A firm that rents robot arms to workshops needs a new joint for them: a hollow shaft joint actuator, one rotary unit with its motor, gearing and drive electronics inside. Hirers are often new to robots. They drive the arm into fixtures, cut the power under load and work in dusty rooms, and the firm has a day between hires to put things right. Cables and an air hose run through the joint's middle. Power, EtherCAT, CAN FD and a two-channel safe stop pass on from joint to joint.

The arm's fixed flange takes a 142 mm diameter, with twelve M6 on a 132 mm circle and four pockets, 10 mm wide and 6 mm deep, at the quarter turns between them. The driven link takes 110 mm, with sixteen M6 on a 100 mm circle.

The maker builds automation equipment. It machines, grinds, welds and assembles, and buys castings, mouldings, forgings, sheet work, extrusions, springs, rubber, coatings and loaded circuit boards.

| Need | Target or limit |
|---|---|
| Volume | 500 a year |
| Torque | 169 N m rated, 411 peak, 800 momentary |
| Speed | 20 rpm at rated torque, 144°/s top |
| Load on the output | 1,350 N radial or axial, 460 N m tilt |
| Holding, power off | at least 340 N m |
| Supply | 48 V DC, at most 680 W |
| Clear bore | at least 20 mm |
| Envelope | 142 mm across, 160 mm long |
| Mass | at most 7 kg |
| Output angle | absolute at switch-on, steps of 0.001° or finer |
| Duty | rated torque and speed 1 minute in 5, at 0 to 40 °C |
| Dust | kept out of gearing and electronics |
| Repair | brake and electronics changed with the gearing closed |

The designer's answer:

## What the loads amount to

Rated torque is 34 kg on a 0.5 m arm. At 20 rpm it is 354 W of output. The collision case, 800 N m, sizes the bolted faces. With a friction of 0.15, each of the sixteen output screws must clamp 800 / (16 × 0.05 × 0.15) = 6.7 kN, and the twelve on the fixed face need the same. On an M6's 20.1 mm² that is 330 MPa, about half the yield of class 8.8. So the arm's own screws carry the torque. The joint's four M5 and eight M4 only hold it together.

## Getting 169 N m round a 20 mm hole

Direct drive loses at once. A 100 mm motor with a 22 mm stack gives 2.4 N m, so 169 N m would need a stack of about 1.5 m.

A two-stage planetary gear of about 100 to 1 needs a ring nine times its sun. A 130 mm ring leaves a 14 mm sun, with no room for the bore. Three stages would fit the hole, but put the backlash of three stages in series.

A size 32 strain wave unit, ratio 101, is 41.5 mm long with its crossed roller bearing, and is rated for the torque and output loads. I hold the flexspline's brim between the bearing ring and the motor housing, and take the output from the circular spline.

## Motor, current and heat

Rated output takes 169 / (101 × 0.70) = 2.4 N m at the rotor if the gear is 70% efficient, which is the motor's rating. At 0.175 N m/A that is 13.7 A, inside the 15 A of the motor connector. Peak output needs 5.1 N m at 80% efficiency, or 29 A. The motor can give 9.6 N m, more than the gear should see, so the drive limits the current.

Top speed is 2,424 rpm at the rotor, 1% above the motor's rated speed. As a direct-current estimate it needs 0.175 × 254 + 0.15 × 13.7 = 46.5 V, which leaves little of the 48 V.

At rated load the gear loses about 150 W and the winding about 42 W, of 48 × 12.1 − 354 = 227 W in all. One minute in five, with 3.5 W of electronics between, makes that some 48 W on average. The outside, about 0.07 m², sheds 28 W at 40 K above still air and 10 W/m²K. The arm has to take the rest. In a 40 °C room that skin is at 80 °C and burns a hand. So a second thermistor is glued to the middle housing. When it reads 50 °C the drive stops the joint and closes its brake, 5 K short of the 55 °C at which bare metal burns in ten seconds. A broken lead counts as hot. At 50 °C the air takes only 7 W, and the arm has to take the other 41 W. Whether 5 K covers the hottest part of the skin is to be tested.

## A slow tube inside a fast shaft

Cables must not rub on a rotor at 2,400 rpm. A steel tube, 22 mm bore and 26.5 mm outside, turns with the output inside the rotor's 28 mm bore, 0.75 mm clear all round. A tube fixed to the cover would also guard the cables, but the turning one brings the output's angle to the dry rear end.

The tube is pressed into the output flange, 0.062 to 0.098 mm tight. A bearing in the cover steadies its tail. The cover has 0.1 mm of play on the middle housing's spigot, so it centres on the tube and does not bend it.

## Centring the wave generator

A hollow shaft leaves no room for a floating coupling, so close fits do the centring. Gear pilot, front journal, housing spigot and rear bearing seat each have 0.01 mm of mean play. The motor housing's pilot, bearing seat and spigot are trued in one holding.

The front bearing is clamped and takes the gear's thrust, about 500 N at 800 N m (2 × 800 / 0.0826 × 0.07 × tan 20°). The rear one slides under a 100 N wave spring, so heat can lengthen the shaft. The front journal is a sliding fit, and the rotor comes out by hand.

## Where the brake goes

On the output, two friction faces at 50 mm radius would need 340 / (2 × 0.35 × 0.05) = 9.7 kN of spring force. On the rotor, six springs of 38 N do it: 228 × 0.35 × 2 × 0.0315 = 5.0 N m, times 101 is 508 N m. Springs close the brake and a coil opens it, so a cut cable stops the arm. The steel disc, with a lining on each side, floats on a square hub. The brake is closed up by three screws, tested on the bench, then fixed by three more.

## Two angles from one board

The motor's angle alone cannot tell which of 101 turns the rotor is on. Two equal magnet rings lie on either side of one encoder board, each 0.4 mm from its own chip. One turns with the shaft, the other with the tube. Each hub stops on a shim chosen from 0.1 to 1 mm, so the stack's tolerances do not reach the gap.

## Boards, plugs and leads

The drive board lies 7.4 mm under the rear face. Six transistors touch the cover through a soft pad, under a pocket with twelve fins. Two XT30 plugs in parallel take power in and on. EtherCAT, CAN FD and stop sockets show through a curved window. Each stop channel has its own optocoupler and its own way to shut off bridge and brake.

Three phase leads, two thermistor pairs and a brake pair lie as hairpins in bays in the middle housing. Their slack lets the board be plugged in while it is held 40 mm above its place. No lead crosses a moving gap.

## Keeping the grease in

Three lip seals and five O-rings close the gear chamber. The wall seal runs on a 48 mm track at about 6 m/s, and the cam's seal also sees rotor speed, so both are FKM. The slow main seal is NBR. The wall seal's track is a separate sleeve of hardened 100Cr6, ground with a lead-in cone, because the shaft side enters against the lip.

## Making 500 a year

The three housings are 6061-T6, turned and milled from bar and anodised. Die-cast blanks would still need every pilot, seat and face machined. The output flange is 7075-T6. Shaft and tube are 42CrMo4 with ground seats; the tube's seal track must also be hardened to at least 45 HRC, not called for yet. Flat steel parts are laser cut, and the two plates the brake rubs or pulls on are ground. Gear, motor, bearings, seals, coil, linings and connectors are bought.

## Assembly and the day between hires

Stator, front bearing, rotor and middle housing go together first. The gear follows from the front, then flange and tube. Brake, encoders, drive board and cover go in from the rear. Repair reverses only that last part: cover, drive board, output ring, encoder board, motor ring, carrier, brake. The grease chamber stays shut. The encoders need calibrating afterwards.

## Check against the brief

- **Volume:** the processes suit 500 a year; not costed.
- **Mounting:** met, M6 circles as asked; the four M5 heads, 8.5 mm wide and 5 mm high, fit the 10 × 6 mm pockets.
- **Torque:** 169 N m isn't shown: at a guessed 70% gear efficiency it takes 2.39 of the motor's 2.4 N m. Cold grease and the drag of the two fast seals have to be worked out and tested; if 70% doesn't cover them, the motor needs a longer stack. 411 N m within the 29 A limit needs 80%; to be tested. 800 N m met by the gear's rating and the bolted faces.
- **Speed:** 20 rpm met, at 0.175 × 212 + 0.15 × 13.7 = 39 V of the 48. 144°/s to be tested; a sagging supply lowers it.
- **Output load:** met by the main bearing's rating, 1,350 N and 460 N m, with no margin over it.
- **Holding:** met on paper, 508 N m against 340; each brake is tested. At 0.45 friction it slips at 653 N m, so a power cut in motion can pass the gear's 411 N m peak; how often the gear stands that has to be worked out.
- **Supply:** 680 W estimated, right at the limit; to be tested. At 411 N m and 20 rpm the output alone would take 861 W, so peak torque is only for lower speeds. 680 W is 14.2 A, and a chain shares the plugs' 15 A, so only one joint in it can run at full power. The drive caps its own draw at 680 W. Two joints at full power would still put 28 A through the first plugs and overheat them, so a 15 A fuse, not in the model yet, is to be packed with each joint, to go into the arm's supply at the head of the chain. If it blows, the brakes close. The arm's supply must provide precharge and a dump resistor.
- **Passing on:** met for EtherCAT, CAN FD and stop, with sockets in and on. Open for power: the firm must say if one joint at full power is enough, or the plugs must grow.
- **Bore:** met, 22 mm throughout against 20.
- **Envelope:** met without the rear cap that dust calls for, 142 mm across and 144 mm long over the boss; with the cap, still to be worked out.
- **Mass:** met without the cap, 6.31 kg of 7.
- **Output angle:** met, 19 bits or 0.0007° a step against 0.001°. Accuracy is coarser: with one read head, an estimated 0.01 mm shift under tilt reads as about 0.02°.
- **Duty:** to be tested; in a 40 °C room it relies on the arm to take 41 W, or the drive stops the joint. Whether the arm can has to be asked of the firm; if not, the housing needs fins and a fan, as in still air 48 W would take 0.48 m² of skin.
- **Dust:** missed. The gearing is sealed, and the tube's bearing has a rubber seal on each side, since dust from the bore would pass an open one. But the connector window is open, as are the gaps round power plugs and heat sink. The joint needs a sealed cap over the rear, with cable glands and the bore left clear. Whether the cap fits the 16 mm of length left has to be worked out, and the duty tested with the fins covered.
- **Repair:** met; whether a day is enough is to be timed. If the brake's coil is dead, the carrier comes off before the motor ring. Easing the counter plate's three screws then frees the rotor, so that the ring's set screws can be turned to where a key reaches them. With the brake eased or out a loaded link falls, so a hoist or jack must first carry it, and follow it through the 3.6° that it moves in one turn of the rotor. The repair sheet to be packed with the joint must make this its first step.

The rear cap is not in the model below. It holds up the joint's release because the rooms are dusty, and the test of the skin's heat does because people could be hurt.

design.py (build123d, millimetres) builds the pieces and their assembly, and ends with product, the parts list, where each made piece names the folder of its shop programs. Part 1 of 3:

FILE: design.py
"""Hollow shaft robot joint actuator, size 32: 142 x 144, bore 22, ratio 101, with brake.

Every piece is built about the joint's axis, with z running from the output toward the rear cover.
Angles count anticlockwise from the finned side, looking at the cover.
"""

import math

from build123d import *


# ---- Shop standards
PITCH = {2: 0.4, 2.5: 0.45, 3: 0.5, 4: 0.7, 5: 0.8, 6: 1.0}  # metric coarse
TAP_DRILL = {2: 1.6, 2.5: 2.05, 3: 2.5, 4: 3.3, 5: 4.2, 6: 5.0}
CLEARANCE = {2.5: 2.9, 3: 3.4, 4: 4.5, 5: 5.5, 6: 6.6}
CAP_HEAD = {2.5: (4.5, 2), 3: (5.5, 2.5), 4: (7, 3), 5: (8.5, 4)}  # ISO 4762: head diameter, key
BUTTON_HEAD = {2.5: (4.7, 1.4, 1.5), 3: (5.7, 1.65, 2)}  # ISO 7380: head diameter, height, key
RUN_OUT = 2  # pitches of plain drilled hole under a thread
REAM_STOCK, REAM_RUN_OUT = 0.2, 0.6  # a reamed hole is drilled this much smaller and deeper
SEAM, EDGE, LEAD = 0.2, 0.3, 0.5  # chamfers: at a seam, on a free edge, as a lead-in
SEAT_PLAY, GLUE_PLAY, SLIP, PRESS = 0.1, 0.05, 0.03, 0.08  # on the diameter
PILOT_PLAY = 0.01  # mean play of what centres the wave generator or the output: short transition fits that their screws draw home, and sliding bearing seats
JOURNAL_FIT = 0.02  # m5 under a ball bearing that is pressed on
SHIM_T, SHIM_PLAY = 0.5, 0.06  # DIN 988
DOWEL_D, DOWEL_L, DOWEL_IN = 3, 10, 6  # ISO 8734; pressed in this far
DOWEL_TIGHT, DOWEL_FREE, DOWEL_LOOSE = DOWEL_D - 0.02, DOWEL_D + SLIP, DOWEL_D + 0.2  # its holes: pressed, driving, only clocking a spigot

# ---- Outside
GEAR_D, BODY_D, BORE = 142, 129, 22
RIM_EDGE = 0.6
SPIGOT_D, SPIGOT_L, SKIRT_L = 124, 2, 1.9  # the housings' spigots
MOUNT_PCD, MOUNT_M, MOUNT_N, MOUNT_START, MOUNT_DEPTH = 132, 6, 12, 15, 9  # fixed face of a size 32 hat unit
OUTPUT_D, OUTPUT_PCD, OUTPUT_M, OUTPUT_N = 110, 100, 6, 16  # output face of a size 32 hat unit
GEAR_SCREW_M, GEAR_SCREW_L, GEAR_SCREW_N = 5, 35, 4

# ---- Gear unit, size 32, 200 and 202 teeth
RATIO = 101
RATED_LOAD, RATED_TILT, MOMENTARY_TORQUE = 1350, 460, 800  # N radial or axial, N m, N m
SPLINE_W, SPLINE_BORE, TOOTH_W = 14, 82.8, 12
RING_L, RING_BORE, INNER_RING_L, INNER_RING_BORE, INNER_RING_THREAD = 23, 112, 22.5, 86, 10
ROLLER_PCD, ROLLER_D, ROLLER_N, ROLLER_Z = 111, 7, 44, 14.5
BRIM_T, BRIM_BORE, DIAPHRAGM_Z = 4.5, 114, 0.9
FLEX_BORE, FLEX_WALL, FLEX_TEETH_D, FLEX_CORNER = 80.8, 0.5, 82.6, 3
FLEX_BEARING = (60, 80, 12, 7, 23)  # bore, outside, width, ball, balls
OVAL = 1.009  # the cam's long axis over its mean diameter
CAM_L, CAM_BOSS_D, CAM_WEB_Z, CAM_WEB_T, CAM_GAP, CAM_SCREW_ROOM_D = 16, 50, 9, 4, 1, 40
CLAMP_GAP = 0.2  # between the cam's web and the shaft's end: the cam's screws clamp sleeve and front bearing against the shaft's shoulder
CAM_PCD, CAM_M, CAM_N, CAM_SCREW_L, CAM_DOWEL_ANGLE = 34, 3, 6, 10, 30
MAIN_SEAL, WALL_SEAL, CAM_SEAL = (110, 122, 6), (48, 62, 8), (30, 42, 5)  # DIN 3760: shaft, bore, width
SEAL_ROOM, LIP_GRIP, SEAL_PRESS = 0.3, 0.3, 0.2  # beside a seal; its lip is drawn this far into the shaft; its rubber case is this much oversize
SLEEVE_CONE, TUBE_CONE = 20, 25  # ISO 6194-1 lead-ins, from 4 and 3.5 under the track: each shaft enters its seal against the lip
BRIM_ORING, SPLINE_ORING, SLEEVE_ORING = (118, 1.5), (89, 1), (40, 1.5)  # bore, cord
ORING_DEPTH, ORING_WIDTH = 0.76, 1.4  # groove, in cords

# ---- Output flange and tube
FLANGE_T, FLANGE_EDGE, FLANGE_PILOT_D, FLANGE_PILOT_L = 7.5, 0.5, 86, 1.5
FLANGE_M, FLANGE_N, FLANGE_SCREW_L, FLANGE_CBORE_D, FLANGE_CBORE = 4, 8, 25, 7.5, 4.4
FLANGE_START = 180 / OUTPUT_N
TUBE_HEAD_D, TUBE_HEAD_T, TUBE_SEAT_D, TUBE_TRACK_END, TUBE_D = 34, 1.5, 31, 13, 26.5
TUBE_SEAT_Z = (TUBE_HEAD_T + FLANGE_T + FLANGE_PILOT_L) / 2  # the middle of the press fit
TUBE_FLAT, TUBE_FLAT_L = 0.4, 5  # under the first set screw of the output encoder's hub

# ---- Frameless motor and ball bearings
STATOR_D, STATOR_BORE, STACK_L, WINDING_H, STATOR_RIM, SLOTS = 100, 75, 22, 6, 2.5, 24
AIR_GAP, MAGNET_BORE, MAGNET_OVERHANG, POLES = 0.6, 62, 2, 28
ROTOR_BEARING, TUBE_BEARING = (40, 52, 7, 3, 28), (25, 37, 7, 3, 18)  # bore, outside, width, ball, balls
WAVE_D, WAVE_BORE, WAVE_T, WAVE_N, WAVE_H, WAVE_FREE = 51.6, 47.5, 0.5, 5, 1.5, 2.6  # waves, fitted and free height: 100 N at 900 MPa
FLOATING_SEAT_D = ROTOR_BEARING[1] + PILOT_PLAY  # the rear bearing slides in it, under the wave spring
FRONT_JOURNAL_D = ROTOR_BEARING[0] - PILOT_PLAY  # it slides through the front bearing, so the rotor goes in and comes out by hand
REAR_JOURNAL_D = ROTOR_BEARING[0] + JOURNAL_FIT
TUBE_TAIL_D = TUBE_BEARING[0] - PILOT_PLAY  # the cover comes off with its bearing
TUBE_SEAL_IN, TUBE_SEAL_T = 0.4, 0.6  # the tube bearing's own seals: depth under its faces, thickness

# ---- Motor housing, from its face on the brim
HOUSING_FLANGE_T, HOUSING_L, HOUSING_BLEND = 13.5, 36.5, 5
HOUSING_TOP = HOUSING_L + SPIGOT_L
HOUSING_PILOT_L, HUB_D, HUB_L, HUB_BLEND, HUB_LIP_D = 2, 72, 19, 2, 48.5
WALL_Z, WINDING_ROOM_D, STATOR_Z = 3.5, 97, 11
GLUE_GROOVES, GLUE_GROOVE_W, GLUE_GROOVE_DEPTH = (16, 25), 3, 0.2
RETAINER_Z, RETAINER_D, RETAINER_T, RETAINER_PCD, RETAINER_M, RETAINER_N, RETAINER_SCREW_L = 1, 68, 2, 60, 3, 4, 8
RETAINER_GAP = 0.15  # the front bearing's outer ring stands this far out of its seat, so that the retainer's screws clamp it
BEARING_MOUTH_Z = RETAINER_Z - RETAINER_GAP
TIE_PCD, TIE_M, TIE_N, TIE_SCREW_L, TIE_DOWEL_ANGLE = 112, 4, 8, 20, 180
TIE_START = 180 / TIE_N

# ---- Middle housing, from its seat on the motor housing
MIDDLE_L = 28.5
MIDDLE_ROOM_D, MIDDLE_FLOOR, BRAKE_SEAT, MIDDLE_LIP_D = 94, 10.5, 9.5, 47.5
REAR_HUB_D, WINDING_POCKET_D, WINDING_POCKET = 60, 104, 2
MIDDLE_BAY = (52.5, 16, 26)  # radius, width and half angle of the four bays
LEAD_SLOT, LEAD_SLOT_N = (46.5, 9, 12), 2  # the same for the ways of the motor's and the thermistor's leads
ACCESS_NOTCH, ACCESS_DEPTH = (10, 5), 1.5  # through the spigot, for the driver of the motor hub's screws

# ---- Rear cover, from its seat on the middle housing
COVER_L, COVER_T = 24, 5
COVER_ROOM_D, COVER_BAY = 108, (54.5, 12, 30)
BOSS_D, BOSS_H, BOSS_BORE, BOSS_PCD, BOSS_M, BOSS_N, BOSS_THREAD = 54.5, 4, 22.4, 43, 2, 4, 4
BOSS_RELIEF_D, BOSS_RELIEF = 33, 0.5  # clears the bearing's inner ring
COVER_PCD, COVER_M, COVER_N, COVER_START, COVER_SCREW_L, COVER_CBORE_D, COVER_CBORE = 116, 2.5, 4, 45, 25, 5, 2.8
COVER_DOWEL_ANGLE = 50
WINDOW_IN, WINDOW_OUT, WINDOW_ANGLE, WINDOW_SPAN, WINDOW_CORNER = 28, 45, 180, 72, 3
FIN_X, FIN_POCKET, FIN_DEPTH, FIN_N, FIN_PITCH, FIN_SIZE = 37.8, (11.5, 61.5), 3, 12, 5, (7, 2.3)
CUTTER_CORNER = 1  # the pocket's and openings' sharp corners are rounded
SINK_AT, SINK_OPENING = (-6.6, -37.6), 11.5
SINK_W, SINK_H, SINK_BASE, SINK_FINS, SINK_FIN_T = 9.5, 6.5, 2, 5, 1.1
LAMPS_AT, LAMP_D, LAMP_L = ((10, -42.7), (7.9, -50.3)), 2.5, 6
POWER_AT, POWER_PITCH, POWER_PLAY = (9.2, 33.6), 5.8, 0.4
POWER_PLUGS_AT = [(POWER_AT[0], POWER_AT[1] + side * POWER_PITCH / 2) for side in (1, -1)]

# ---- Brake: six springs of 38 N and two friction faces hold 5 N m, three times the rated torque at the rotor
BRAKE_D, BRAKE_BORE, BRAKE_L, BRAKE_GAP = 86, 50, 9.5, 0.2
COIL_IN, COIL_OUT, COIL_GROOVE, COIL_H = 58, 72, 7, 6.5
COIL_NOTCH_ANGLE, COIL_NOTCH_W, COIL_NOTCH = 105, 4, 4
BRAKE_PCD, BRAKE_M, BRAKE_N, BRAKE_SCREW_L = 79, 3, 3, 16
PLATE_START, BRAKE_START, BRAKE_DOWEL_ANGLE = 90, 30, 255  # three screws close the brake on the bench, three more hold it in the housing
HEAD_NOTCH_W = 6.5  # in both plates, for the heads of the screws that hold it
SPRING_N, SPRING_D, SPRING_WIRE, SPRING_COILS, SPRING_FREE, SPRING_POCKET_D, SPRING_POCKET = 6, 4.5, 0.8, 6, 11, 4.8, 8
SPRING_L = SPRING_POCKET + BRAKE_GAP
ARMATURE_T, COUNTER_T, COUNTER_BORE = 2.8, 2.3, 52
DISC_D, DISC_T, LINING_BORE, LINING_T = 72, 1.5, 54, 0.75  # a steel disc with a lining on each side, ground to thickness as one
LINED_T = DISC_T + 2 * LINING_T
SPACER_SEAT_D, SPACER_SEAT, SPACER_BORE, SPACER_PLAY = 5.5, 2, 3.2, 0.25
SPACER_D = SPACER_SEAT_D - SLIP
SPACER_L = SPACER_SEAT + BRAKE_GAP + ARMATURE_T + LINED_T
SQUARE, SQUARE_CORNER, SQUARE_PLAY, BRAKE_HUB_L = 40, 10, 0.25, 11
KEY_W, KEY_L, KEY_IN_SHAFT, KEY_IN_HUB = 3, 10, 1.8, 1.4  # DIN 6885 A
HUB_KEYWAY_W = KEY_W + 0.04  # D10: the hub slides over the key

# ---- Encoders, carrier and boards
# The iC-MU reads 64 pairs of 1.28 poles on a master track of 52.15, and 63 pairs on a nonius track 3.6 further in; it lies between the two
POLE_PAIRS, POLE_W, TRACK_PITCH = 64, 1.28, 3.6
SENSOR_R = POLE_PAIRS * POLE_W / math.pi - TRACK_PITCH / 2
SENSOR_SIZE, SENSOR_GAP, MOTOR_SENSOR_ANGLE, OUTPUT_SENSOR_ANGLE = (5, 5, 1), 0.4, 180, 270  # the motor's lies under the board, the output's on top
MAGNET_RING_BORE, MAGNET_RING_D, MAGNET_RING_T = 41, 56, 2
RING_PILOT_D, RING_PILOT_L, RING_SEAT_D = MAGNET_RING_BORE - 0.02, 1.5, 48  # on both hubs
MOTOR_SHIM_D, OUTPUT_SHIM_D = 45, 35  # each hub stops on a shim, chosen from 0.1 to 1 thick to give its ring the sensor's gap
MOTOR_HUB_SCREW_Z = 3.5
OUTPUT_HUB_T, OUTPUT_HUB_NECK_D, OUTPUT_HUB_NECK_L = 1.2, 31, 5
OUTPUT_HUB_L = RING_PILOT_L + OUTPUT_HUB_T + OUTPUT_HUB_NECK_L
OUTPUT_HUB_SCREW_Z = OUTPUT_HUB_L - OUTPUT_HUB_NECK_L / 2
SET_M, SET_ANGLES, MOTOR_SET_L, OUTPUT_SET_L = 3, (0, 120), 6, 3
CARRIER_D, CARRIER_BORE, CARRIER_T, CARRIER_RIM, CARRIER_RING_D, CARRIER_ARM_W, CARRIER_CORNER = 106, 64, 4, 1, 84, 14, 3.5
CARRIER_PCD, CARRIER_M, CARRIER_SCREW_L = 100, 3, 16
COPPER_RELIEF, COPPER_RELIEF_ANGLES, COPPER_RELIEF_DEPTH = (36, 10, 26), (192, 270), 0.5  # radius, width and half angle: they keep the carrier off the encoder board's vias and tracks
BOARD_T, BOARD_BORE, ENCODER_BOARD_D, DRIVE_BOARD_D = 1.6, 33, 86, 106
BOARD_LOBE = (COVER_BAY[0], COVER_BAY[1] - 2, COVER_BAY[2])  # the drive board reaches into the cover's bays
POST_R, POST_ANGLES, POST_M, POST_HOLE = 39, (50, 102, 154.5, 230, 310), 2.5, 2.7
POST_L, POST_STUD, POST_AF, POST_THREAD, POST_SCREW_L = 7, 6, 5, 4, 5
BOARD_DEPTH = 7.4  # the drive board's top under the cover's face
FET_SIZE, FET_N, FET_PITCH = (5.15, 5.9, 1), 6, 9
FETS_AT = [(FIN_X, (k - (FET_N - 1) / 2) * FET_PITCH) for k in range(FET_N)]
PAD_SIZE, PAD_T = (9, 54), 1.8  # squeezed to 1.4
BUS_CHIP_SIZE = (9, 9, 0.9)
LINK_R, LINK_ANGLE, LINK_ROWS, LINK_PITCH, LINK_BASE = 37, 294, 4, 1.27, 2.6

# ---- Leads: each lies in a bay as a hairpin, whose slack lets the drive board be plugged in while it is held 40 above its place
LEAD_SOCKET_R, THERMISTOR_ANGLE, SKIN_ANGLE, LEAD_R = 55, 180, 270, 45  # one thermistor reads the winding, one the housing's skin
BRAKE_BAY_ANGLE, BRAKE_SOCKET_ANGLE, THERMISTOR_SOCKET_ANGLE = 90, 112, 172
LOOP_IN, LOOP_OUT, LOOP_END = 45.7, 59, 24  # radii of its two runs; it turns at this angle from the bay's middle
LOOP_BEND = (LOOP_OUT - LOOP_IN) / 2
LOOP_Z, LOOP_PITCH = 16, 2.4  # the lowest, from the middle housing's seat, and from lead to lead

# ---- Connectors
XT30_SIZE, XT30_PITCH, XT30_WALL, XT30_MOUTH, XT30_TAIL, XT30_HOLE = (10.2, 5.2, 10.7), 5, 0.7, 6.5, 3, 1.8  # XT30UPB-M
MR30_SIZE, MR30_PITCH, MR30_MOUTH, MR30_GRIP, MR30_HOLE = (12, 5, 9), 3.5, 5, 5, 1.9  # MR30, upright
GH_PITCH, GH_ENDS, GH_W, GH_H = 1.25, 4.5, 4.25, 4.05  # JST GH, upright
PH_PITCH, PH_ENDS, PH_W, PH_H, PH_ROW, PH_TAIL, PH_HOLE = 2, 3.9, 4.5, 6, 0.55, 3.4, 0.75  # JST PH, upright
SOCKET_WALL, SOCKET_FLOOR, PH_GRIP = 0.6, 1, 2
OUTER_ROW, INNER_ROW = 38.5, 32.5
# radius, angle, and the turn that lays the long side across the radius
ETHERCAT_AT = ((OUTER_ROW, 170.5, 90), (INNER_ROW, 170.5, -90))
CAN_AT = ((OUTER_ROW, 190, 90), (INNER_ROW, 190, -90))
STO_OUT_AT, STO_IN_AT = (INNER_ROW, 152.5, -90), (37, 207, 90)
LEAD_SOCKETS_AT = ((LEAD_SOCKET_R, BRAKE_SOCKET_ANGLE, 90), (LEAD_SOCKET_R, THERMISTOR_SOCKET_ANGLE, 90), (LEAD_SOCKET_R, SKIN_ANGLE, 90))

# ---- Stations along the axis, from the output face
Z_SPLINE = FLANGE_T
Z_RING = Z_SPLINE + SPLINE_W
Z_BRIM = Z_RING + RING_L
Z_HOUSING = Z_BRIM + BRIM_T
Z_MIDDLE = Z_HOUSING + HOUSING_TOP
Z_COVER = Z_MIDDLE + MIDDLE_L
Z_FACE = Z_COVER + COVER_L
Z_CAM = FLANGE_T + FLANGE_PILOT_L + CAM_GAP
Z_SHAFT = Z_CAM + CAM_WEB_Z + CAM_WEB_T + CLAMP_GAP
Z_FRONT_BEARING = Z_HOUSING + RETAINER_Z - ROTOR_BEARING[2]
Z_STATOR = Z_HOUSING + STATOR_Z
Z_WINDING_END = Z_STATOR + STACK_L + WINDING_H
Z_BRAKE = Z_MIDDLE + BRAKE_SEAT
Z_ARMATURE = Z_BRAKE + BRAKE_L + BRAKE_GAP
Z_DISC = Z_ARMATURE + ARMATURE_T + LINING_T
Z_COUNTER = Z_ARMATURE + ARMATURE_T + LINED_T
Z_BRAKE_HUB = Z_COUNTER - BRAKE_HUB_L
Z_MOTOR_HUB = Z_COUNTER + SHIM_T
Z_CARRIER = Z_COVER - SPIGOT_L
Z_BOARD_TOP = Z_FACE - BOARD_DEPTH
Z_DRIVE_BOARD = Z_BOARD_TOP - BOARD_T
Z_ENCODER_BOARD = Z_DRIVE_BOARD - POST_L - BOARD_T
Z_MOTOR_RING = Z_ENCODER_BOARD - SENSOR_SIZE[2] - SENSOR_GAP - MAGNET_RING_T
Z_OUTPUT_RING = Z_ENCODER_BOARD + BOARD_T + SENSOR_SIZE[2] + SENSOR_GAP
Z_OUTPUT_HUB = Z_OUTPUT_RING + MAGNET_RING_T - RING_PILOT_L
Z_TUBE_STEP = Z_OUTPUT_HUB - SHIM_T
Z_TUBE_FLAT = Z_OUTPUT_HUB + OUTPUT_HUB_SCREW_Z
Z_TUBE_BEARING = Z_FACE - COVER_T
TUBE_L = Z_TUBE_BEARING + TUBE_BEARING[2]
TUBE_CONE_END = TUBE_TRACK_END + (CAM_SEAL[0] - TUBE_D) / 2 / math.tan(math.radians(TUBE_CONE))
Z_SLEEVE = Z_CAM + CAM_L
SLEEVE_L = Z_FRONT_BEARING - Z_SLEEVE
CARRIER_SEAT = Z_ENCODER_BOARD - Z_CARRIER
CARRIER_L = CARRIER_SEAT + CARRIER_RIM

# ---- Rotor shaft, from its front end
SHAFT_BORE, SHOULDER_D, COLLAR_D, COLLAR_T, DRUM_L, WAIST_D, TAIL_D, TAIL_PLAY = 28, 44, 64.5, 2, 20, 39.5, 35, 0.07
DRUM_HOLE_PCD, DRUM_HOLE_D, DRUM_HOLE_N = 52.5, 6, 16
SHAFT_L = Z_MOTOR_RING - Z_SHAFT
FRONT_SHOULDER = Z_HOUSING + RETAINER_Z - Z_SHAFT
DRUM_Z = Z_STATOR - MAGNET_OVERHANG - Z_SHAFT
REAR_SHOULDER = Z_MIDDLE - Z_SHAFT
TAIL_Z = Z_BRAKE_HUB - Z_SHAFT
KEY_Z = TAIL_Z + BRAKE_HUB_L / 2

# ---- Seal sleeve, from the cam
SLEEVE_BORE = FRONT_JOURNAL_D + SLIP
SLEEVE_TRACK_L = SLEEVE_L - (WALL_SEAL[0] - SHOULDER_D) / 2 / math.tan(math.radians(SLEEVE_CONE))
SLEEVE_RECESS_D, SLEEVE_RECESS = SLEEVE_ORING[0] + 2 * ORING_WIDTH * SLEEVE_ORING[1], ORING_DEPTH * SLEEVE_ORING[1]  # for its O-ring

# ---- Depths of the tapped holes: the screw's reach and a millimetre and a half
SPARE_THREAD = 1.5
GEAR_THREAD = GEAR_SCREW_L - RING_L - BRIM_T + SPARE_THREAD
TIE_THREAD = TIE_SCREW_L - MIDDLE_FLOOR + SPARE_THREAD
RETAINER_THREAD = RETAINER_SCREW_L - RETAINER_T - RETAINER_GAP + SPARE_THREAD
CAM_THREAD = CAM_SCREW_L - CAM_WEB_T + SPARE_THREAD
COVER_THREAD = COVER_SCREW_L - COVER_L + COVER_CBORE + SPARE_THREAD
CARRIER_THREAD = CARRIER_SCREW_L - CARRIER_L + SPARE_THREAD
DOWEL_SEAT, DOWEL_SOCKET = DOWEL_IN + 0.5, DOWEL_L - DOWEL_IN + 1

# ---- Half sections of the turned pieces, anticlockwise: (diameter, z), then a chamfer or, if negative, a radius
FLANGE_SECTION = [
    (TUBE_HEAD_D + 0.2, 0, EDGE), (OUTPUT_D, 0, FLANGE_EDGE), (OUTPUT_D, FLANGE_T, EDGE),
    (FLANGE_PILOT_D - PILOT_PLAY, FLANGE_T), (FLANGE_PILOT_D - PILOT_PLAY, FLANGE_T + FLANGE_PILOT_L, EDGE),
    (TUBE_SEAT_D, FLANGE_T + FLANGE_PILOT_L, EDGE), (TUBE_SEAT_D, TUBE_HEAD_T, LEAD), (TUBE_HEAD_D + 0.2, TUBE_HEAD_T)]
TUBE_SECTION = [
    (BORE, 0, LEAD), (TUBE_HEAD_D, 0, EDGE), (TUBE_HEAD_D, TUBE_HEAD_T, EDGE),
    (TUBE_SEAT_D + PRESS, TUBE_HEAD_T), (TUBE_SEAT_D + PRESS, FLANGE_T + FLANGE_PILOT_L),
    (CAM_SEAL[0], Z_CAM), (CAM_SEAL[0], TUBE_TRACK_END), (TUBE_D, TUBE_CONE_END), (TUBE_D, Z_TUBE_STEP),
    (TUBE_TAIL_D, Z_TUBE_STEP), (TUBE_TAIL_D, TUBE_L, LEAD), (BORE, TUBE_L, LEAD)]
HOUSING_SECTION = [
    (WALL_SEAL[1], -HUB_L, LEAD), (HUB_D, -HUB_L, LEAD), (HUB_D, -HOUSING_PILOT_L, -HUB_BLEND),
    (BRIM_BORE - PILOT_PLAY, -HOUSING_PILOT_L, LEAD), (BRIM_BORE - PILOT_PLAY, 0),
    (GEAR_D, 0, EDGE), (GEAR_D, HOUSING_FLANGE_T, RIM_EDGE), (BODY_D, HOUSING_FLANGE_T, -HOUSING_BLEND), (BODY_D, HOUSING_L, SEAM),
    (SPIGOT_D - PILOT_PLAY, HOUSING_L), (SPIGOT_D - PILOT_PLAY, HOUSING_TOP, LEAD),
    (STATOR_D + GLUE_PLAY, HOUSING_TOP, LEAD), (STATOR_D + GLUE_PLAY, STATOR_Z), (WINDING_ROOM_D, STATOR_Z), (WINDING_ROOM_D, WALL_Z),
    (RETAINER_D + 1, WALL_Z, EDGE), (RETAINER_D + 1, BEARING_MOUTH_Z),
    (ROTOR_BEARING[1], BEARING_MOUTH_Z, EDGE), (ROTOR_BEARING[1], RETAINER_Z - ROTOR_BEARING[2]), (HUB_LIP_D, RETAINER_Z - ROTOR_BEARING[2]),
    (HUB_LIP_D, WALL_SEAL[2] + SEAL_ROOM - HUB_L), (WALL_SEAL[1], WALL_SEAL[2] + SEAL_ROOM - HUB_L)]
MIDDLE_SECTION = [
    (SPIGOT_D, -SKIRT_L, EDGE), (BODY_D, -SKIRT_L, SEAM), (BODY_D, MIDDLE_L - SPIGOT_L, SEAM),
    (SPIGOT_D - SEAT_PLAY, MIDDLE_L - SPIGOT_L), (SPIGOT_D - SEAT_PLAY, MIDDLE_L, LEAD),  # the cover centres itself on the output tube
    (CARRIER_D, MIDDLE_L, EDGE), (CARRIER_D, MIDDLE_L - SPIGOT_L), (MIDDLE_ROOM_D, MIDDLE_L - SPIGOT_L, EDGE), (MIDDLE_ROOM_D, MIDDLE_FLOOR),
    (BRAKE_D, MIDDLE_FLOOR, EDGE), (BRAKE_D, BRAKE_SEAT), (MIDDLE_LIP_D, BRAKE_SEAT), (MIDDLE_LIP_D, ROTOR_BEARING[2] + WAVE_H),
    (FLOATING_SEAT_D, ROTOR_BEARING[2] + WAVE_H), (FLOATING_SEAT_D, 0, LEAD), (SPIGOT_D, 0)]
COVER_SECTION = [
    (SPIGOT_D, -SKIRT_L, EDGE), (BODY_D, -SKIRT_L, SEAM), (BODY_D, COVER_L, RIM_EDGE),
    (BOSS_D, COVER_L), (BOSS_D - 2 * BOSS_H, COVER_L + BOSS_H), (BOSS_BORE, COVER_L + BOSS_H, LEAD),
    (BOSS_BORE, TUBE_L - Z_COVER + BOSS_RELIEF), (BOSS_RELIEF_D, TUBE_L - Z_COVER + BOSS_RELIEF), (BOSS_RELIEF_D, TUBE_L - Z_COVER),
    (TUBE_BEARING[1] + GLUE_PLAY, TUBE_L - Z_COVER), (TUBE_BEARING[1] + GLUE_PLAY, COVER_L - COVER_T, LEAD),
    (COVER_ROOM_D, COVER_L - COVER_T), (COVER_ROOM_D, 0, EDGE), (SPIGOT_D, 0)]
SHAFT_SECTION = [
    (SHAFT_BORE, 0, EDGE), (FRONT_JOURNAL_D, 0, LEAD), (FRONT_JOURNAL_D, FRONT_SHOULDER), (SHOULDER_D, FRONT_SHOULDER), (SHOULDER_D, DRUM_Z - COLLAR_T),
    (COLLAR_D, DRUM_Z - COLLAR_T, EDGE), (COLLAR_D, DRUM_Z), (MAGNET_BORE - GLUE_PLAY, DRUM_Z), (MAGNET_BORE - GLUE_PLAY, DRUM_Z + DRUM_L, LEAD),
    (SHOULDER_D, DRUM_Z + DRUM_L), (SHOULDER_D, REAR_SHOULDER), (REAR_JOURNAL_D, REAR_SHOULDER), (REAR_JOURNAL_D, REAR_SHOULDER + ROTOR_BEARING[2]),
    (WAIST_D, REAR_SHOULDER + ROTOR_BEARING[2] + 1), (WAIST_D, TAIL_Z), (TAIL_D - TAIL_PLAY, TAIL_Z), (TAIL_D - TAIL_PLAY, SHAFT_L, LEAD), (SHAFT_BORE, SHAFT_L, EDGE)]
SLEEVE_SECTION = [
    (SLEEVE_RECESS_D, 0), (WALL_SEAL[0], 0, EDGE), (WALL_SEAL[0], SLEEVE_TRACK_L), (SHOULDER_D, SLEEVE_L),
    (SLEEVE_BORE, SLEEVE_L, EDGE), (SLEEVE_BORE, SLEEVE_RECESS), (SLEEVE_RECESS_D, SLEEVE_RECESS)]
BRAKE_BODY_SECTION = [(BRAKE_BORE, 0, EDGE), (BRAKE_D - SEAT_PLAY, 0, EDGE), (BRAKE_D - SEAT_PLAY, BRAKE_L, EDGE), (BRAKE_BORE, BRAKE_L, EDGE)]
SPACER_SECTION = [(SPACER_BORE, 0), (SPACER_D, 0), (SPACER_D, SPACER_L, SEAM), (SPACER_BORE, SPACER_L)]
MOTOR_HUB_SEAT = Z_MOTOR_RING - Z_MOTOR_HUB
MOTOR_HUB_L = MOTOR_HUB_SEAT + RING_PILOT_L
MOTOR_HUB_SECTION = [
    (TAIL_D, 0, EDGE), (RING_SEAT_D, 0, EDGE), (RING_SEAT_D, MOTOR_HUB_SEAT, SEAM), (RING_PILOT_D, MOTOR_HUB_SEAT),
    (RING_PILOT_D, MOTOR_HUB_L, EDGE), (TAIL_D, MOTOR_HUB_L, EDGE)]
OUTPUT_HUB_SECTION = [
    (TUBE_BEARING[0], 0, EDGE), (RING_PILOT_D, 0, EDGE), (RING_PILOT_D, RING_PILOT_L), (RING_SEAT_D, RING_PILOT_L, SEAM),
    (RING_SEAT_D, RING_PILOT_L + OUTPUT_HUB_T, SEAM), (OUTPUT_HUB_NECK_D, RING_PILOT_L + OUTPUT_HUB_T),
    (OUTPUT_HUB_NECK_D, OUTPUT_HUB_L, EDGE), (TUBE_BEARING[0], OUTPUT_HUB_L, EDGE)]
CARRIER_SECTION = [
    (MIDDLE_ROOM_D, 0, EDGE), (CARRIER_D - SEAT_PLAY, 0, LEAD), (CARRIER_D - SEAT_PLAY, CARRIER_L, EDGE),
    (ENCODER_BOARD_D + 0.2, CARRIER_L, EDGE), (ENCODER_BOARD_D + 0.2, CARRIER_SEAT), (CARRIER_BORE, CARRIER_SEAT, EDGE),
    (CARRIER_BORE, CARRIER_SEAT - CARRIER_T, EDGE), (MIDDLE_ROOM_D, CARRIER_SEAT - CARRIER_T)]

UP, DOWN = (Align.CENTER, Align.CENTER, Align.MIN), (Align.CENTER, Align.CENTER, Align.MAX)


# ---------------------------------------------------------------- features and outlines

def polar(radius, angle):
    return radius * math.cos(math.radians(angle)), radius * math.sin(math.radians(angle))


def circle_of(pcd, count, start=0):
    return [polar(pcd / 2, start + k * 360 / count) for k in range(count)]


def seen_from(z, way, points):
    """Places for holes that start at height z and go in from above (way 1) or from below (-1)."""
    return Locations(*[Location((x, y, z), (0 if way > 0 else 180, 0, 0)) for x, y in points])


def drilled(d, depth):
    Cylinder(d / 2, depth, align=DOWN, mode=Mode.SUBTRACT)


def tapped(m, depth):
    drilled(m, depth)
    drilled(TAP_DRILL[m], depth + RUN_OUT * PITCH[m])


def reamed(d, depth):
    drilled(d, depth)
    drilled(round(d, 1) - REAM_STOCK, depth + REAM_RUN_OUT)


def section(corners):
    with BuildSketch(Plane.XZ) as half:
        Polygon(*[(d / 2, z) for d, z, *_ in corners], align=None)
        for d, z, size in (c for c in corners if len(c) == 3):
            corner = half.vertices().sort_by_distance((d / 2, z))[0]
            if size > 0:
                chamfer(corner, size)
            else:
                fillet(corner, -size)
    return half.sketch


def band(bore, outside, low, high, edge=0):
    """The section of a plain ring."""
    return section([(d, z, edge) if edge else (d, z) for d, z in ((bore, low), (outside, low), (outside, high), (bore, high))])


def oring_groove(oring, face, way):
    """Bore, outside, floor and top of a face groove; way 1 if the metal lies above the face."""
    bore, cord = oring
    return (bore + cord - ORING_WIDTH * cord, bore + cord + ORING_WIDTH * cord, *sorted((face, face + way * ORING_DEPTH * cord)))


def coil_notch_outline():
    with BuildSketch() as notch:
        with Locations(Location(polar(BRAKE_PCD / 2, COIL_NOTCH_ANGLE), COIL_NOTCH_ANGLE)):
            Rectangle(BRAKE_D - COIL_OUT - 2, COIL_NOTCH_W)
    return notch.sketch


def access_notch_outline():
    with BuildSketch() as notch:
        with Locations((SPIGOT_D / 2, 0)):
            Rectangle(*ACCESS_NOTCH)
    return notch.sketch


def bays(radius, width, half_angle, count=COVER_N):
    with BuildSketch() as slots:
        with BuildLine(mode=Mode.PRIVATE) as middle:
            CenterArc((0, 0), radius, -half_angle, 2 * half_angle)
        with PolarLocations(0, count):
            SlotArc(middle.wire(), width)
    return slots.sketch


def window_outline():
    with BuildSketch() as window:
        Circle(WINDOW_OUT)
        Circle(WINDOW_IN, mode=Mode.SUBTRACT)
        Polygon((0, 0), *[polar(BODY_D, WINDOW_ANGLE + side * WINDOW_SPAN / 2) for side in (-1, 1)], align=None, mode=Mode.INTERSECT)
        fillet([v for v in window.vertices() if abs(v.Y) > 1], WINDOW_CORNER)
    return window.sketch


def fin_pocket_outline():
    with BuildSketch() as pocket:
        with Locations((FIN_X, 0)):
            RectangleRounded(*FIN_POCKET, CUTTER_CORNER)
            with GridLocations(0, FIN_PITCH, 1, FIN_N):
                Rectangle(*FIN_SIZE, mode=Mode.SUBTRACT)
    return pocket.sketch


def sink_opening_outline():
    with BuildSketch() as opening:
        with Locations(SINK_AT):
            RectangleRounded(SINK_OPENING, SINK_OPENING, CUTTER_CORNER)
    return opening.sketch


def xt30_outline(grow=0, corner=0.5):
    """An XT30's body: round at the minus pin, square at the plus pin."""
    length, width = XT30_SIZE[0] + 2 * grow, XT30_SIZE[1] + 2 * grow
    with BuildSketch() as body:
        Rectangle(length, width)
        fillet(body.vertices().group_by(Axis.X)[0], 0.42 * width)
        fillet(body.vertices().group_by(Axis.X)[-1], corner)
    return body.sketch


def power_opening_outline():
    length, width = XT30_SIZE[0] + 2 * POWER_PLAY, XT30_SIZE[1] + POWER_PITCH + 2 * POWER_PLAY
    with BuildSketch() as opening:
        with Locations(POWER_AT):
            RectangleRounded(length, width, CUTTER_CORNER)
    return opening.sketch


def carrier_outline():
    with BuildSketch() as spider:
        Circle(CARRIER_RING_D / 2)
        for angle in (COVER_START, COVER_START + 90):
            Rectangle(BODY_D, CARRIER_ARM_W, rotation=angle)
        fillet([v for v in spider.vertices() if math.hypot(v.X, v.Y) < CARRIER_D / 2 and abs(v.Y) > 1], CARRIER_CORNER)
    return spider.sketch


def encoder_board_outline():
    with BuildSketch() as board:
        Circle(ENCODER_BOARD_D / 2)
        Circle(BOARD_BORE / 2, mode=Mode.SUBTRACT)
    return board.sketch


def drive_board_outline():
    with BuildSketch() as board:
        Circle(DRIVE_BOARD_D / 2)
        add(bays(*BOARD_LOBE))
        fillet([v for v in board.vertices() if abs(math.hypot(v.X, v.Y) - DRIVE_BOARD_D / 2) < 0.01], CUTTER_CORNER)
        Circle(BOARD_BORE / 2, mode=Mode.SUBTRACT)
    return board.sketch


def rim_notches(start, width):
    """Three notches in the rim of a brake plate."""
    with BuildSketch() as notches:
        with PolarLocations(BRAKE_D / 2, BRAKE_N, start):
            SlotCenterToCenter(BRAKE_D - BRAKE_PCD, width)
    return notches.sketch


def square_outline(play=0):
    with BuildSketch() as square:
        RectangleRounded(SQUARE + play, SQUARE + play, SQUARE_CORNER, rotation=45)  # a corner lies over the key
    return square.sketch


POSTS_AT = [polar(POST_R, angle) for angle in POST_ANGLES]
BRIDGE_POST_AT = polar(POST_R, 0)  # it backs the drive board where the thermal pad presses
BRAKE_SCREWS_AT = circle_of(BRAKE_PCD, BRAKE_N, BRAKE_START)
PLATE_SCREWS_AT = circle_of(BRAKE_PCD, BRAKE_N, PLATE_START)
COVER_SCREWS_AT = circle_of(COVER_PCD, COVER_N, COVER_START)
CARRIER_SCREWS_AT = circle_of(CARRIER_PCD, COVER_N, COVER_START)
TIE_SCREWS_AT = circle_of(TIE_PCD, TIE_N, TIE_START)
GEAR_SCREWS_AT = circle_of(MOUNT_PCD, GEAR_SCREW_N)
MOUNT_HOLES_AT = circle_of(MOUNT_PCD, MOUNT_N, MOUNT_START)
FLANGE_SCREWS_AT = circle_of(OUTPUT_PCD, FLANGE_N, FLANGE_START)
OUTPUT_HOLES_AT = circle_of(OUTPUT_PCD, OUTPUT_N)
RETAINER_SCREWS_AT = circle_of(RETAINER_PCD, RETAINER_N)
CAM_SCREWS_AT = circle_of(CAM_PCD, CAM_N)
SPRINGS_AT = circle_of(BRAKE_PCD, SPRING_N)
BOSS_HOLES_AT = circle_of(BOSS_PCD, BOSS_N)
DRUM_HOLES_AT = circle_of(DRUM_HOLE_PCD, DRUM_HOLE_N)
TIE_DOWEL_AT = polar(TIE_PCD / 2, TIE_DOWEL_ANGLE)
COVER_DOWEL_AT = polar(COVER_PCD / 2, COVER_DOWEL_ANGLE)
CAM_DOWEL_AT = polar(CAM_PCD / 2, CAM_DOWEL_ANGLE)
BRAKE_DOWEL_AT = polar(BRAKE_PCD / 2, BRAKE_DOWEL_ANGLE)


# ---------------------------------------------------------------- housings

def make_motor_housing():
    with BuildPart() as housing:
        revolve(section(HOUSING_SECTION), Axis.Z)
        for z in GLUE_GROOVES:
            revolve(band(STATOR_D, STATOR_D + 2 * GLUE_GROOVE_DEPTH, z, z + GLUE_GROOVE_W), Axis.Z, mode=Mode.SUBTRACT)
        revolve(band(*oring_groove(BRIM_ORING, 0, 1)), Axis.Z, mode=Mode.SUBTRACT)
        with seen_from(0, -1, MOUNT_HOLES_AT):
            tapped(MOUNT_M, MOUNT_DEPTH)
        with seen_from(0, -1, GEAR_SCREWS_AT):
            tapped(GEAR_SCREW_M, GEAR_THREAD)
        with seen_from(BEARING_MOUTH_Z, 1, RETAINER_SCREWS_AT):
            tapped(RETAINER_M, RETAINER_THREAD)
        with seen_from(HOUSING_TOP, 1, TIE_SCREWS_AT):
            tapped(TIE_M, TIE_THREAD)
        with seen_from(HOUSING_TOP, 1, [TIE_DOWEL_AT]):
            reamed(DOWEL_TIGHT, DOWEL_SEAT)
    return housing.part


def make_middle_housing():
    with BuildPart() as housing:
        revolve(section(MIDDLE_SECTION), Axis.Z)
        revolve(band(REAR_HUB_D, WINDING_POCKET_D, 0, WINDING_POCKET), Axis.Z, mode=Mode.SUBTRACT)
        extrude(Pos(0, 0, MIDDLE_FLOOR) * bays(*MIDDLE_BAY), MIDDLE_L, dir=(0, 0, 1), mode=Mode.SUBTRACT)
        extrude(bays(*LEAD_SLOT, LEAD_SLOT_N), MIDDLE_FLOOR, dir=(0, 0, 1), mode=Mode.SUBTRACT)
        for angle in SET_ANGLES:
            extrude(Location((0, 0, MIDDLE_L), angle) * access_notch_outline(), ACCESS_DEPTH, dir=(0, 0, -1), mode=Mode.SUBTRACT)
        with seen_from(MIDDLE_FLOOR, 1, TIE_SCREWS_AT):
            drilled(CLEARANCE[TIE_M], MIDDLE_FLOOR)
        with seen_from(BRAKE_SEAT, 1, BRAKE_SCREWS_AT):
            drilled(BRAKE_M, BRAKE_SEAT)  # tapped through
        with seen_from(BRAKE_SEAT, 1, [BRAKE_DOWEL_AT]):
            drilled(DOWEL_LOOSE, BRAKE_SEAT)
        with seen_from(MIDDLE_L - SPIGOT_L, 1, CARRIER_SCREWS_AT):
            tapped(CARRIER_M, CARRIER_THREAD)
        with seen_from(MIDDLE_L, 1, COVER_SCREWS_AT):
            tapped(COVER_M, COVER_THREAD)
        with seen_from(MIDDLE_L, 1, [COVER_DOWEL_AT]):
            reamed(DOWEL_TIGHT, DOWEL_SEAT)
        with seen_from(0, -1, [TIE_DOWEL_AT]):
            drilled(DOWEL_LOOSE, DOWEL_SOCKET)
    return housing.part


def make_rear_cover():
    with BuildPart() as cover:
        revolve(section(COVER_SECTION), Axis.Z)
        extrude(bays(*COVER_BAY), COVER_L - COVER_T, dir=(0, 0, 1), mode=Mode.SUBTRACT)
        for opening in (window_outline(), power_opening_outline(), sink_opening_outline()):
            extrude(opening, COVER_L, dir=(0, 0, 1), mode=Mode.SUBTRACT)
        extrude(Pos(0, 0, COVER_L) * fin_pocket_outline(), FIN_DEPTH, dir=(0, 0, -1), mode=Mode.SUBTRACT)
        with seen_from(COVER_L, 1, COVER_SCREWS_AT):
            drilled(CLEARANCE[COVER_M], COVER_L)
            drilled(COVER_CBORE_D, COVER_CBORE)
        with seen_from(COVER_L, 1, LAMPS_AT):
            drilled(LAMP_D, COVER_T)
        with seen_from(COVER_L + BOSS_H, 1, BOSS_HOLES_AT):
            tapped(BOSS_M, BOSS_THREAD)
        with seen_from(0, -1, [COVER_DOWEL_AT]):
            drilled(DOWEL_LOOSE, DOWEL_SOCKET)
    return cover.part


def make_bearing_retainer():
    with BuildPart() as plate:
        with BuildSketch():
            Circle(RETAINER_D / 2)
            Circle(HUB_LIP_D / 2, mode=Mode.SUBTRACT)
            with Locations(*RETAINER_SCREWS_AT):
                Circle(CLEARANCE[RETAINER_M] / 2, mode=Mode.SUBTRACT)
        extrude(amount=RETAINER_T)
    return plate.part


# ---------------------------------------------------------------- shafts

def make_output_flange():
    with BuildPart() as flange:
        revolve(section(FLANGE_SECTION), Axis.Z)
        with seen_from(0, -1, OUTPUT_HOLES_AT):
            drilled(CLEARANCE[OUTPUT_M], FLANGE_T)
        with seen_from(0, -1, FLANGE_SCREWS_AT):
            drilled(CLEARANCE[FLANGE_M], FLANGE_T)
            drilled(FLANGE_CBORE_D, FLANGE_CBORE)
    return flange.part


def make_output_tube():
    with BuildPart() as tube:
        revolve(section(TUBE_SECTION), Axis.Z)
        with Locations((TUBE_TAIL_D / 2, 0, Z_TUBE_FLAT)):
            Box(2 * TUBE_FLAT, TUBE_TAIL_D, TUBE_FLAT_L, mode=Mode.SUBTRACT)
    return tube.part


def make_rotor_shaft():
    with BuildPart() as shaft:
        revolve(section(SHAFT_SECTION), Axis.Z)
        with seen_from(DRUM_Z + DRUM_L, 1, DRUM_HOLES_AT):  # they lighten the drum
            drilled(DRUM_HOLE_D, DRUM_L + COLLAR_T)
        with seen_from(0, -1, CAM_SCREWS_AT):
            tapped(CAM_M, CAM_THREAD)
        with seen_from(0, -1, [CAM_DOWEL_AT]):
            reamed(DOWEL_TIGHT, DOWEL_SEAT)
        with BuildSketch(Plane((TAIL_D / 2, 0, KEY_Z), x_dir=(0, 0, 1), z_dir=(1, 0, 0))):
            SlotOverall(KEY_L, KEY_W)
        extrude(amount=-KEY_IN_SHAFT, mode=Mode.SUBTRACT)
    return shaft.part


def make_seal_sleeve():
    with BuildPart() as sleeve:
        revolve(section(SLEEVE_SECTION), Axis.Z)
    return sleeve.part


# ---------------------------------------------------------------- brake

def make_brake_body():
    with BuildPart() as body:
        revolve(section(BRAKE_BODY_SECTION), Axis.Z)
        revolve(band(COIL_IN, COIL_OUT, BRAKE_L - COIL_GROOVE, BRAKE_L), Axis.Z, mode=Mode.SUBTRACT)
        extrude(Pos(0, 0, BRAKE_L) * coil_notch_outline(), COIL_NOTCH, dir=(0, 0, -1), mode=Mode.SUBTRACT)  # the coil's leads leave here
        with seen_from(BRAKE_L, 1, SPRINGS_AT):
            drilled(SPRING_POCKET_D, SPRING_POCKET)
        with seen_from(BRAKE_L, 1, BRAKE_SCREWS_AT):
            drilled(CLEARANCE[BRAKE_M], BRAKE_L)
        with seen_from(BRAKE_L, 1, PLATE_SCREWS_AT):
            drilled(SPACER_SEAT_D, SPACER_SEAT)
            drilled(BRAKE_M, BRAKE_L)  # tapped through
        with seen_from(BRAKE_L, 1, [BRAKE_DOWEL_AT]):
            drilled(DOWEL_TIGHT, BRAKE_L)  # reamed through
    return body.part


def make_armature():
    with BuildPart() as plate:
        with BuildSketch():
            Circle(BRAKE_D / 2)
            Circle(BRAKE_BORE / 2, mode=Mode.SUBTRACT)
            add(rim_notches(PLATE_START, SPACER_SEAT_D + SPACER_PLAY), mode=Mode.SUBTRACT)  # forks round the spacers
            add(rim_notches(BRAKE_START, HEAD_NOTCH_W), mode=Mode.SUBTRACT)
        extrude(amount=ARMATURE_T)
    return plate.part


def make_counter_plate():
    with BuildPart() as plate:
        with BuildSketch():
            Circle(BRAKE_D / 2)
            Circle(COUNTER_BORE / 2, mode=Mode.SUBTRACT)
            with Locations(*PLATE_SCREWS_AT):
                Circle(CLEARANCE[BRAKE_M] / 2, mode=Mode.SUBTRACT)
            add(rim_notches(BRAKE_START, HEAD_NOTCH_W), mode=Mode.SUBTRACT)
        extrude(amount=COUNTER_T)
    return plate.part


def make_friction_disc():
    with BuildPart() as disc:
        with BuildSketch():
            Circle(DISC_D / 2)
            add(square_outline(SQUARE_PLAY), mode=Mode.SUBTRACT)
        extrude(amount=DISC_T)
    return disc.part


def make_friction_lining():
    with BuildPart() as lining:
        revolve(band(LINING_BORE, DISC_D, 0, LINING_T), Axis.Z)
    return lining.part


def make_brake_hub():
    with BuildPart() as hub:
        extrude(square_outline(), BRAKE_HUB_L)
        Hole(TAIL_D / 2)
        chamfer(hub.edges().filter_by(GeomType.CIRCLE).filter_by(lambda e: e.radius > SQUARE_CORNER + 1), LEAD)
        chamfer(hub.faces().sort_by(Axis.Z)[-1].outer_wire().edges(), LEAD)
        Box(TAIL_D / 2 + KEY_IN_HUB, HUB_KEYWAY_W, BRAKE_HUB_L, align=(Align.MIN, Align.CENTER, Align.MIN), mode=Mode.SUBTRACT)
    return hub.part


def make_brake_spacer():
    with BuildPart() as spacer:
        revolve(section(SPACER_SECTION), Axis.Z)
    return spacer.part


def make_brake_spring():
    with BuildPart() as spring:
        revolve(band(SPRING_D - 2 * SPRING_WIRE, SPRING_D, 0, SPRING_L), Axis.Z)
    return spring.part


def make_brake_coil():
    with BuildPart() as coil:
        revolve(band(COIL_IN + 0.1, COIL_OUT - 0.1, 0, COIL_H, LEAD), Axis.Z)
    return coil.part


# ---------------------------------------------------------------- encoders, carrier, boards

def set_screw_holes(z, reach):
    with Locations(*[Rot(0, 0, angle) * Location((reach, 0, z), (0, 90, 0)) for angle in SET_ANGLES]):
        drilled(SET_M, reach)


def make_motor_encoder_hub():
    with BuildPart() as hub:
        revolve(section(MOTOR_HUB_SECTION), Axis.Z)
        set_screw_holes(MOTOR_HUB_SCREW_Z, RING_SEAT_D / 2)
    return hub.part


def make_output_encoder_hub():
    with BuildPart() as hub:
        revolve(section(OUTPUT_HUB_SECTION), Axis.Z)
        set_screw_holes(OUTPUT_HUB_SCREW_Z, OUTPUT_HUB_NECK_D / 2)
    return hub.part

def make_magnet_ring():
    with BuildPart() as ring:
        revolve(band(MAGNET_RING_BORE, MAGNET_RING_D, 0, MAGNET_RING_T, SEAM), Axis.Z)
    return ring.part


def make_board_carrier():
    with BuildPart() as carrier:
        revolve(section(CARRIER_SECTION), Axis.Z)
        extrude(carrier_outline(), CARRIER_L, mode=Mode.INTERSECT)
        for angle in COPPER_RELIEF_ANGLES:
            extrude(Location((0, 0, CARRIER_SEAT), angle) * bays(*COPPER_RELIEF, count=1), COPPER_RELIEF_DEPTH, dir=(0, 0, -1), mode=Mode.SUBTRACT)
        with seen_from(CARRIER_L, 1, CARRIER_SCREWS_AT):
            drilled(CLEARANCE[CARRIER_M], CARRIER_L)
        with seen_from(CARRIER_SEAT, 1, [*POSTS_AT, BRIDGE_POST_AT]):
            drilled(POST_M, CARRIER_T)  # tapped through
    return carrier.part


def make_encoder_board():
    with BuildPart() as board:
        extrude(encoder_board_outline(), BOARD_T)
        with seen_from(BOARD_T, 1, [*POSTS_AT, BRIDGE_POST_AT]):
            drilled(POST_HOLE, BOARD_T)
    return board.part


def row(count, pitch, across=0):
    return [((k - (count - 1) / 2) * pitch, across) for k in range(count)]


def on_board(radius, angle, turn):
    return Location((*polar(radius, angle), 0), angle + turn)


def make_drive_board():
    with BuildPart() as board:
        with BuildSketch():
            add(drive_board_outline())
            with Locations(*POSTS_AT):
                Circle(POST_HOLE / 2, mode=Mode.SUBTRACT)
            with Locations(*POWER_PLUGS_AT), Locations(*row(2, XT30_PITCH)):
                Circle(XT30_HOLE / 2, mode=Mode.SUBTRACT)
            with Locations(on_board(LEAD_SOCKET_R, 0, 90)), Locations(*row(3, MR30_PITCH)):
                Circle(MR30_HOLE / 2, mode=Mode.SUBTRACT)
            with Locations(on_board(*STO_IN_AT)), Locations(*row(4, PH_PITCH, PH_ROW)):
                Circle(PH_HOLE / 2, mode=Mode.SUBTRACT)
            with Locations(*[on_board(*place) for place in LEAD_SOCKETS_AT]), Locations(*row(2, PH_PITCH, -PH_ROW)):
                Circle(PH_HOLE / 2, mode=Mode.SUBTRACT)
        extrude(amount=BOARD_T)
    return board.part


def heat_sink_outline():
    with BuildSketch() as profile:
        Rectangle(SINK_W, SINK_BASE, align=(Align.CENTER, Align.MIN))
        with GridLocations((SINK_W - SINK_FIN_T) / (SINK_FINS - 1), 0, SINK_FINS, 1):
            Rectangle(SINK_FIN_T, SINK_H, align=(Align.CENTER, Align.MIN))
    return profile.sketch


def make_heat_sink():
    with BuildPart() as sink:
        extrude(Plane.YZ * heat_sink_outline(), SINK_W / 2, both=True)
    return sink.part


def make_thermal_pad():
    with BuildPart() as pad:
        with BuildSketch():
            RectangleRounded(*PAD_SIZE, CUTTER_CORNER)
        extrude(amount=PAD_T)
    return pad.part


def make_chip(length, width, height):
    with BuildPart() as chip:
        Box(length, width, height, align=UP)
    return chip.part


def make_light_pipe():
    with BuildPart() as pipe:
        Cylinder((LAMP_D - GLUE_PLAY) / 2, LAMP_L, align=DOWN)
        chamfer(pipe.edges().group_by(Axis.Z)[0], EDGE)
    return pipe.part


# ---------------------------------------------------------------- connectors

def make_power_plug():
    with BuildPart() as plug:
        extrude(xt30_outline(corner=CUTTER_CORNER), XT30_SIZE[2])
        extrude(Pos(0, 0, XT30_SIZE[2]) * xt30_outline(-XT30_WALL), -XT30_MOUTH, mode=Mode.SUBTRACT)
        with Locations(*row(2, XT30_PITCH)):
            Hole(XT30_HOLE / 2)
    return plug.part


def make_power_pin():
    with BuildPart() as pin:
        with Locations((0, 0, -XT30_TAIL)):
            Cylinder(XT30_HOLE / 2, XT30_TAIL + XT30_SIZE[2] - 1, align=UP)
        fillet(pin.edges().group_by(Axis.Z)[-1], 0.5)
        with Locations((0, 0, XT30_SIZE[2])):  # the slit that makes it spring
            Box(XT30_HOLE, 0.3, XT30_MOUTH - 2, align=DOWN, mode=Mode.SUBTRACT)
    return pin.part


def make_gh_socket(ways):
    length = (ways - 1) * GH_PITCH + GH_ENDS
    with BuildPart() as socket:
        Box(length, GH_W, GH_H, align=UP)
        chamfer(socket.edges().filter_by(Axis.Z).group_by(Axis.Y)[-1], SOCKET_WALL)
        with Locations((0, -0.4, SOCKET_FLOOR)):
            Box(length - 3 * SOCKET_WALL, GH_W / 2, GH_H, align=UP, mode=Mode.SUBTRACT)
        with Locations((0, GH_W / 2, GH_H)):  # room for the plug's latch
            Box(length / 2, 2 * SOCKET_WALL, GH_H / 2, align=DOWN, mode=Mode.SUBTRACT)
        with Locations(*row(ways, GH_PITCH, -0.6)):
            Box(0.25, 0.6, GH_H - 0.6, align=UP)
    return socket.part


def make_ph_socket(ways):
    length = (ways - 1) * PH_PITCH + PH_ENDS
    with BuildPart() as socket:
        Box(length, PH_W, PH_H, align=UP)
        with Locations((0, 0, SOCKET_FLOOR)):
            Box(length - 2 * SOCKET_WALL, PH_W - 2 * SOCKET_WALL, PH_H, align=UP, mode=Mode.SUBTRACT)
        with Locations((0, 0, -PH_TAIL)), Locations(*row(ways, PH_PITCH, PH_ROW)):
            Box(0.5, 0.5, PH_TAIL + PH_H - 1.5, align=UP)
    return socket.part


def make_lead_plug():
    length = PH_PITCH + PH_ENDS
    with BuildPart() as plug:
        with Locations((0, 0, SOCKET_FLOOR)):
            Box(length - 2 * SOCKET_WALL, PH_W - 2 * SOCKET_WALL, PH_H - SOCKET_FLOOR, align=UP)
        with Locations((0, 0, PH_H)):
            Box(length, PH_W, PH_GRIP, align=UP)
        with Locations(*row(2, PH_PITCH, PH_ROW)):  # its contacts lie off centre, which keys it
            Box(0.5, 0.5, PH_H - 1, align=UP, mode=Mode.SUBTRACT)
    return plug.part


def mr30_outline(grow=0):
    with BuildSketch() as body:
        Rectangle(MR30_SIZE[0] + 2 * grow, MR30_SIZE[1] + 2 * grow)
        chamfer(body.vertices().group_by(Axis.Y)[0], 1)  # the key
    return body.sketch


def make_phase_socket():
    with BuildPart() as socket:
        extrude(mr30_outline(), MR30_SIZE[2])
        extrude(Pos(0, 0, MR30_SIZE[2]) * mr30_outline(-SOCKET_WALL), -MR30_MOUTH, mode=Mode.SUBTRACT)
        with Locations(*row(3, MR30_PITCH)):
            Cylinder(XT30_HOLE / 2, XT30_TAIL, align=DOWN)
    return socket.part


def make_phase_plug():
    with BuildPart() as plug:
        extrude(Pos(0, 0, MR30_SIZE[2]) * mr30_outline(), MR30_GRIP)
        extrude(Pos(0, 0, MR30_SIZE[2]) * mr30_outline(-SOCKET_WALL), -MR30_MOUTH)
    return plug.part


def make_link_header():
    with BuildPart() as header:
        Box(LINK_ROWS * LINK_PITCH, 3.4, LINK_BASE, align=UP)
        with GridLocations(LINK_PITCH, LINK_PITCH, LINK_ROWS, 2):
            Box(0.4, 0.4, POST_L - 1, align=UP)
    return header.part


def make_link_socket():
    with BuildPart() as socket:
        Box(LINK_ROWS * LINK_PITCH + 0.4, 3, POST_L - LINK_BASE, align=UP)
        with Locations((0, 0, 0.5)), GridLocations(LINK_PITCH, LINK_PITCH, LINK_ROWS, 2):
            Box(0.4, 0.4, POST_L, align=UP, mode=Mode.SUBTRACT)
    return socket.part


# ---------------------------------------------------------------- gear unit

def raceway():
    """The square room that the crossed rollers run in."""
    reach = ROLLER_D / math.sqrt(2) + 0.03
    return section([(ROLLER_PCD, ROLLER_Z - reach), (ROLLER_PCD + 2 * reach, ROLLER_Z), (ROLLER_PCD, ROLLER_Z + reach), (ROLLER_PCD - 2 * reach, ROLLER_Z)])


def clearance_holes(length, *patterns):
    for m, points in patterns:
        with seen_from(length, 1, points):
            drilled(CLEARANCE[m], length)
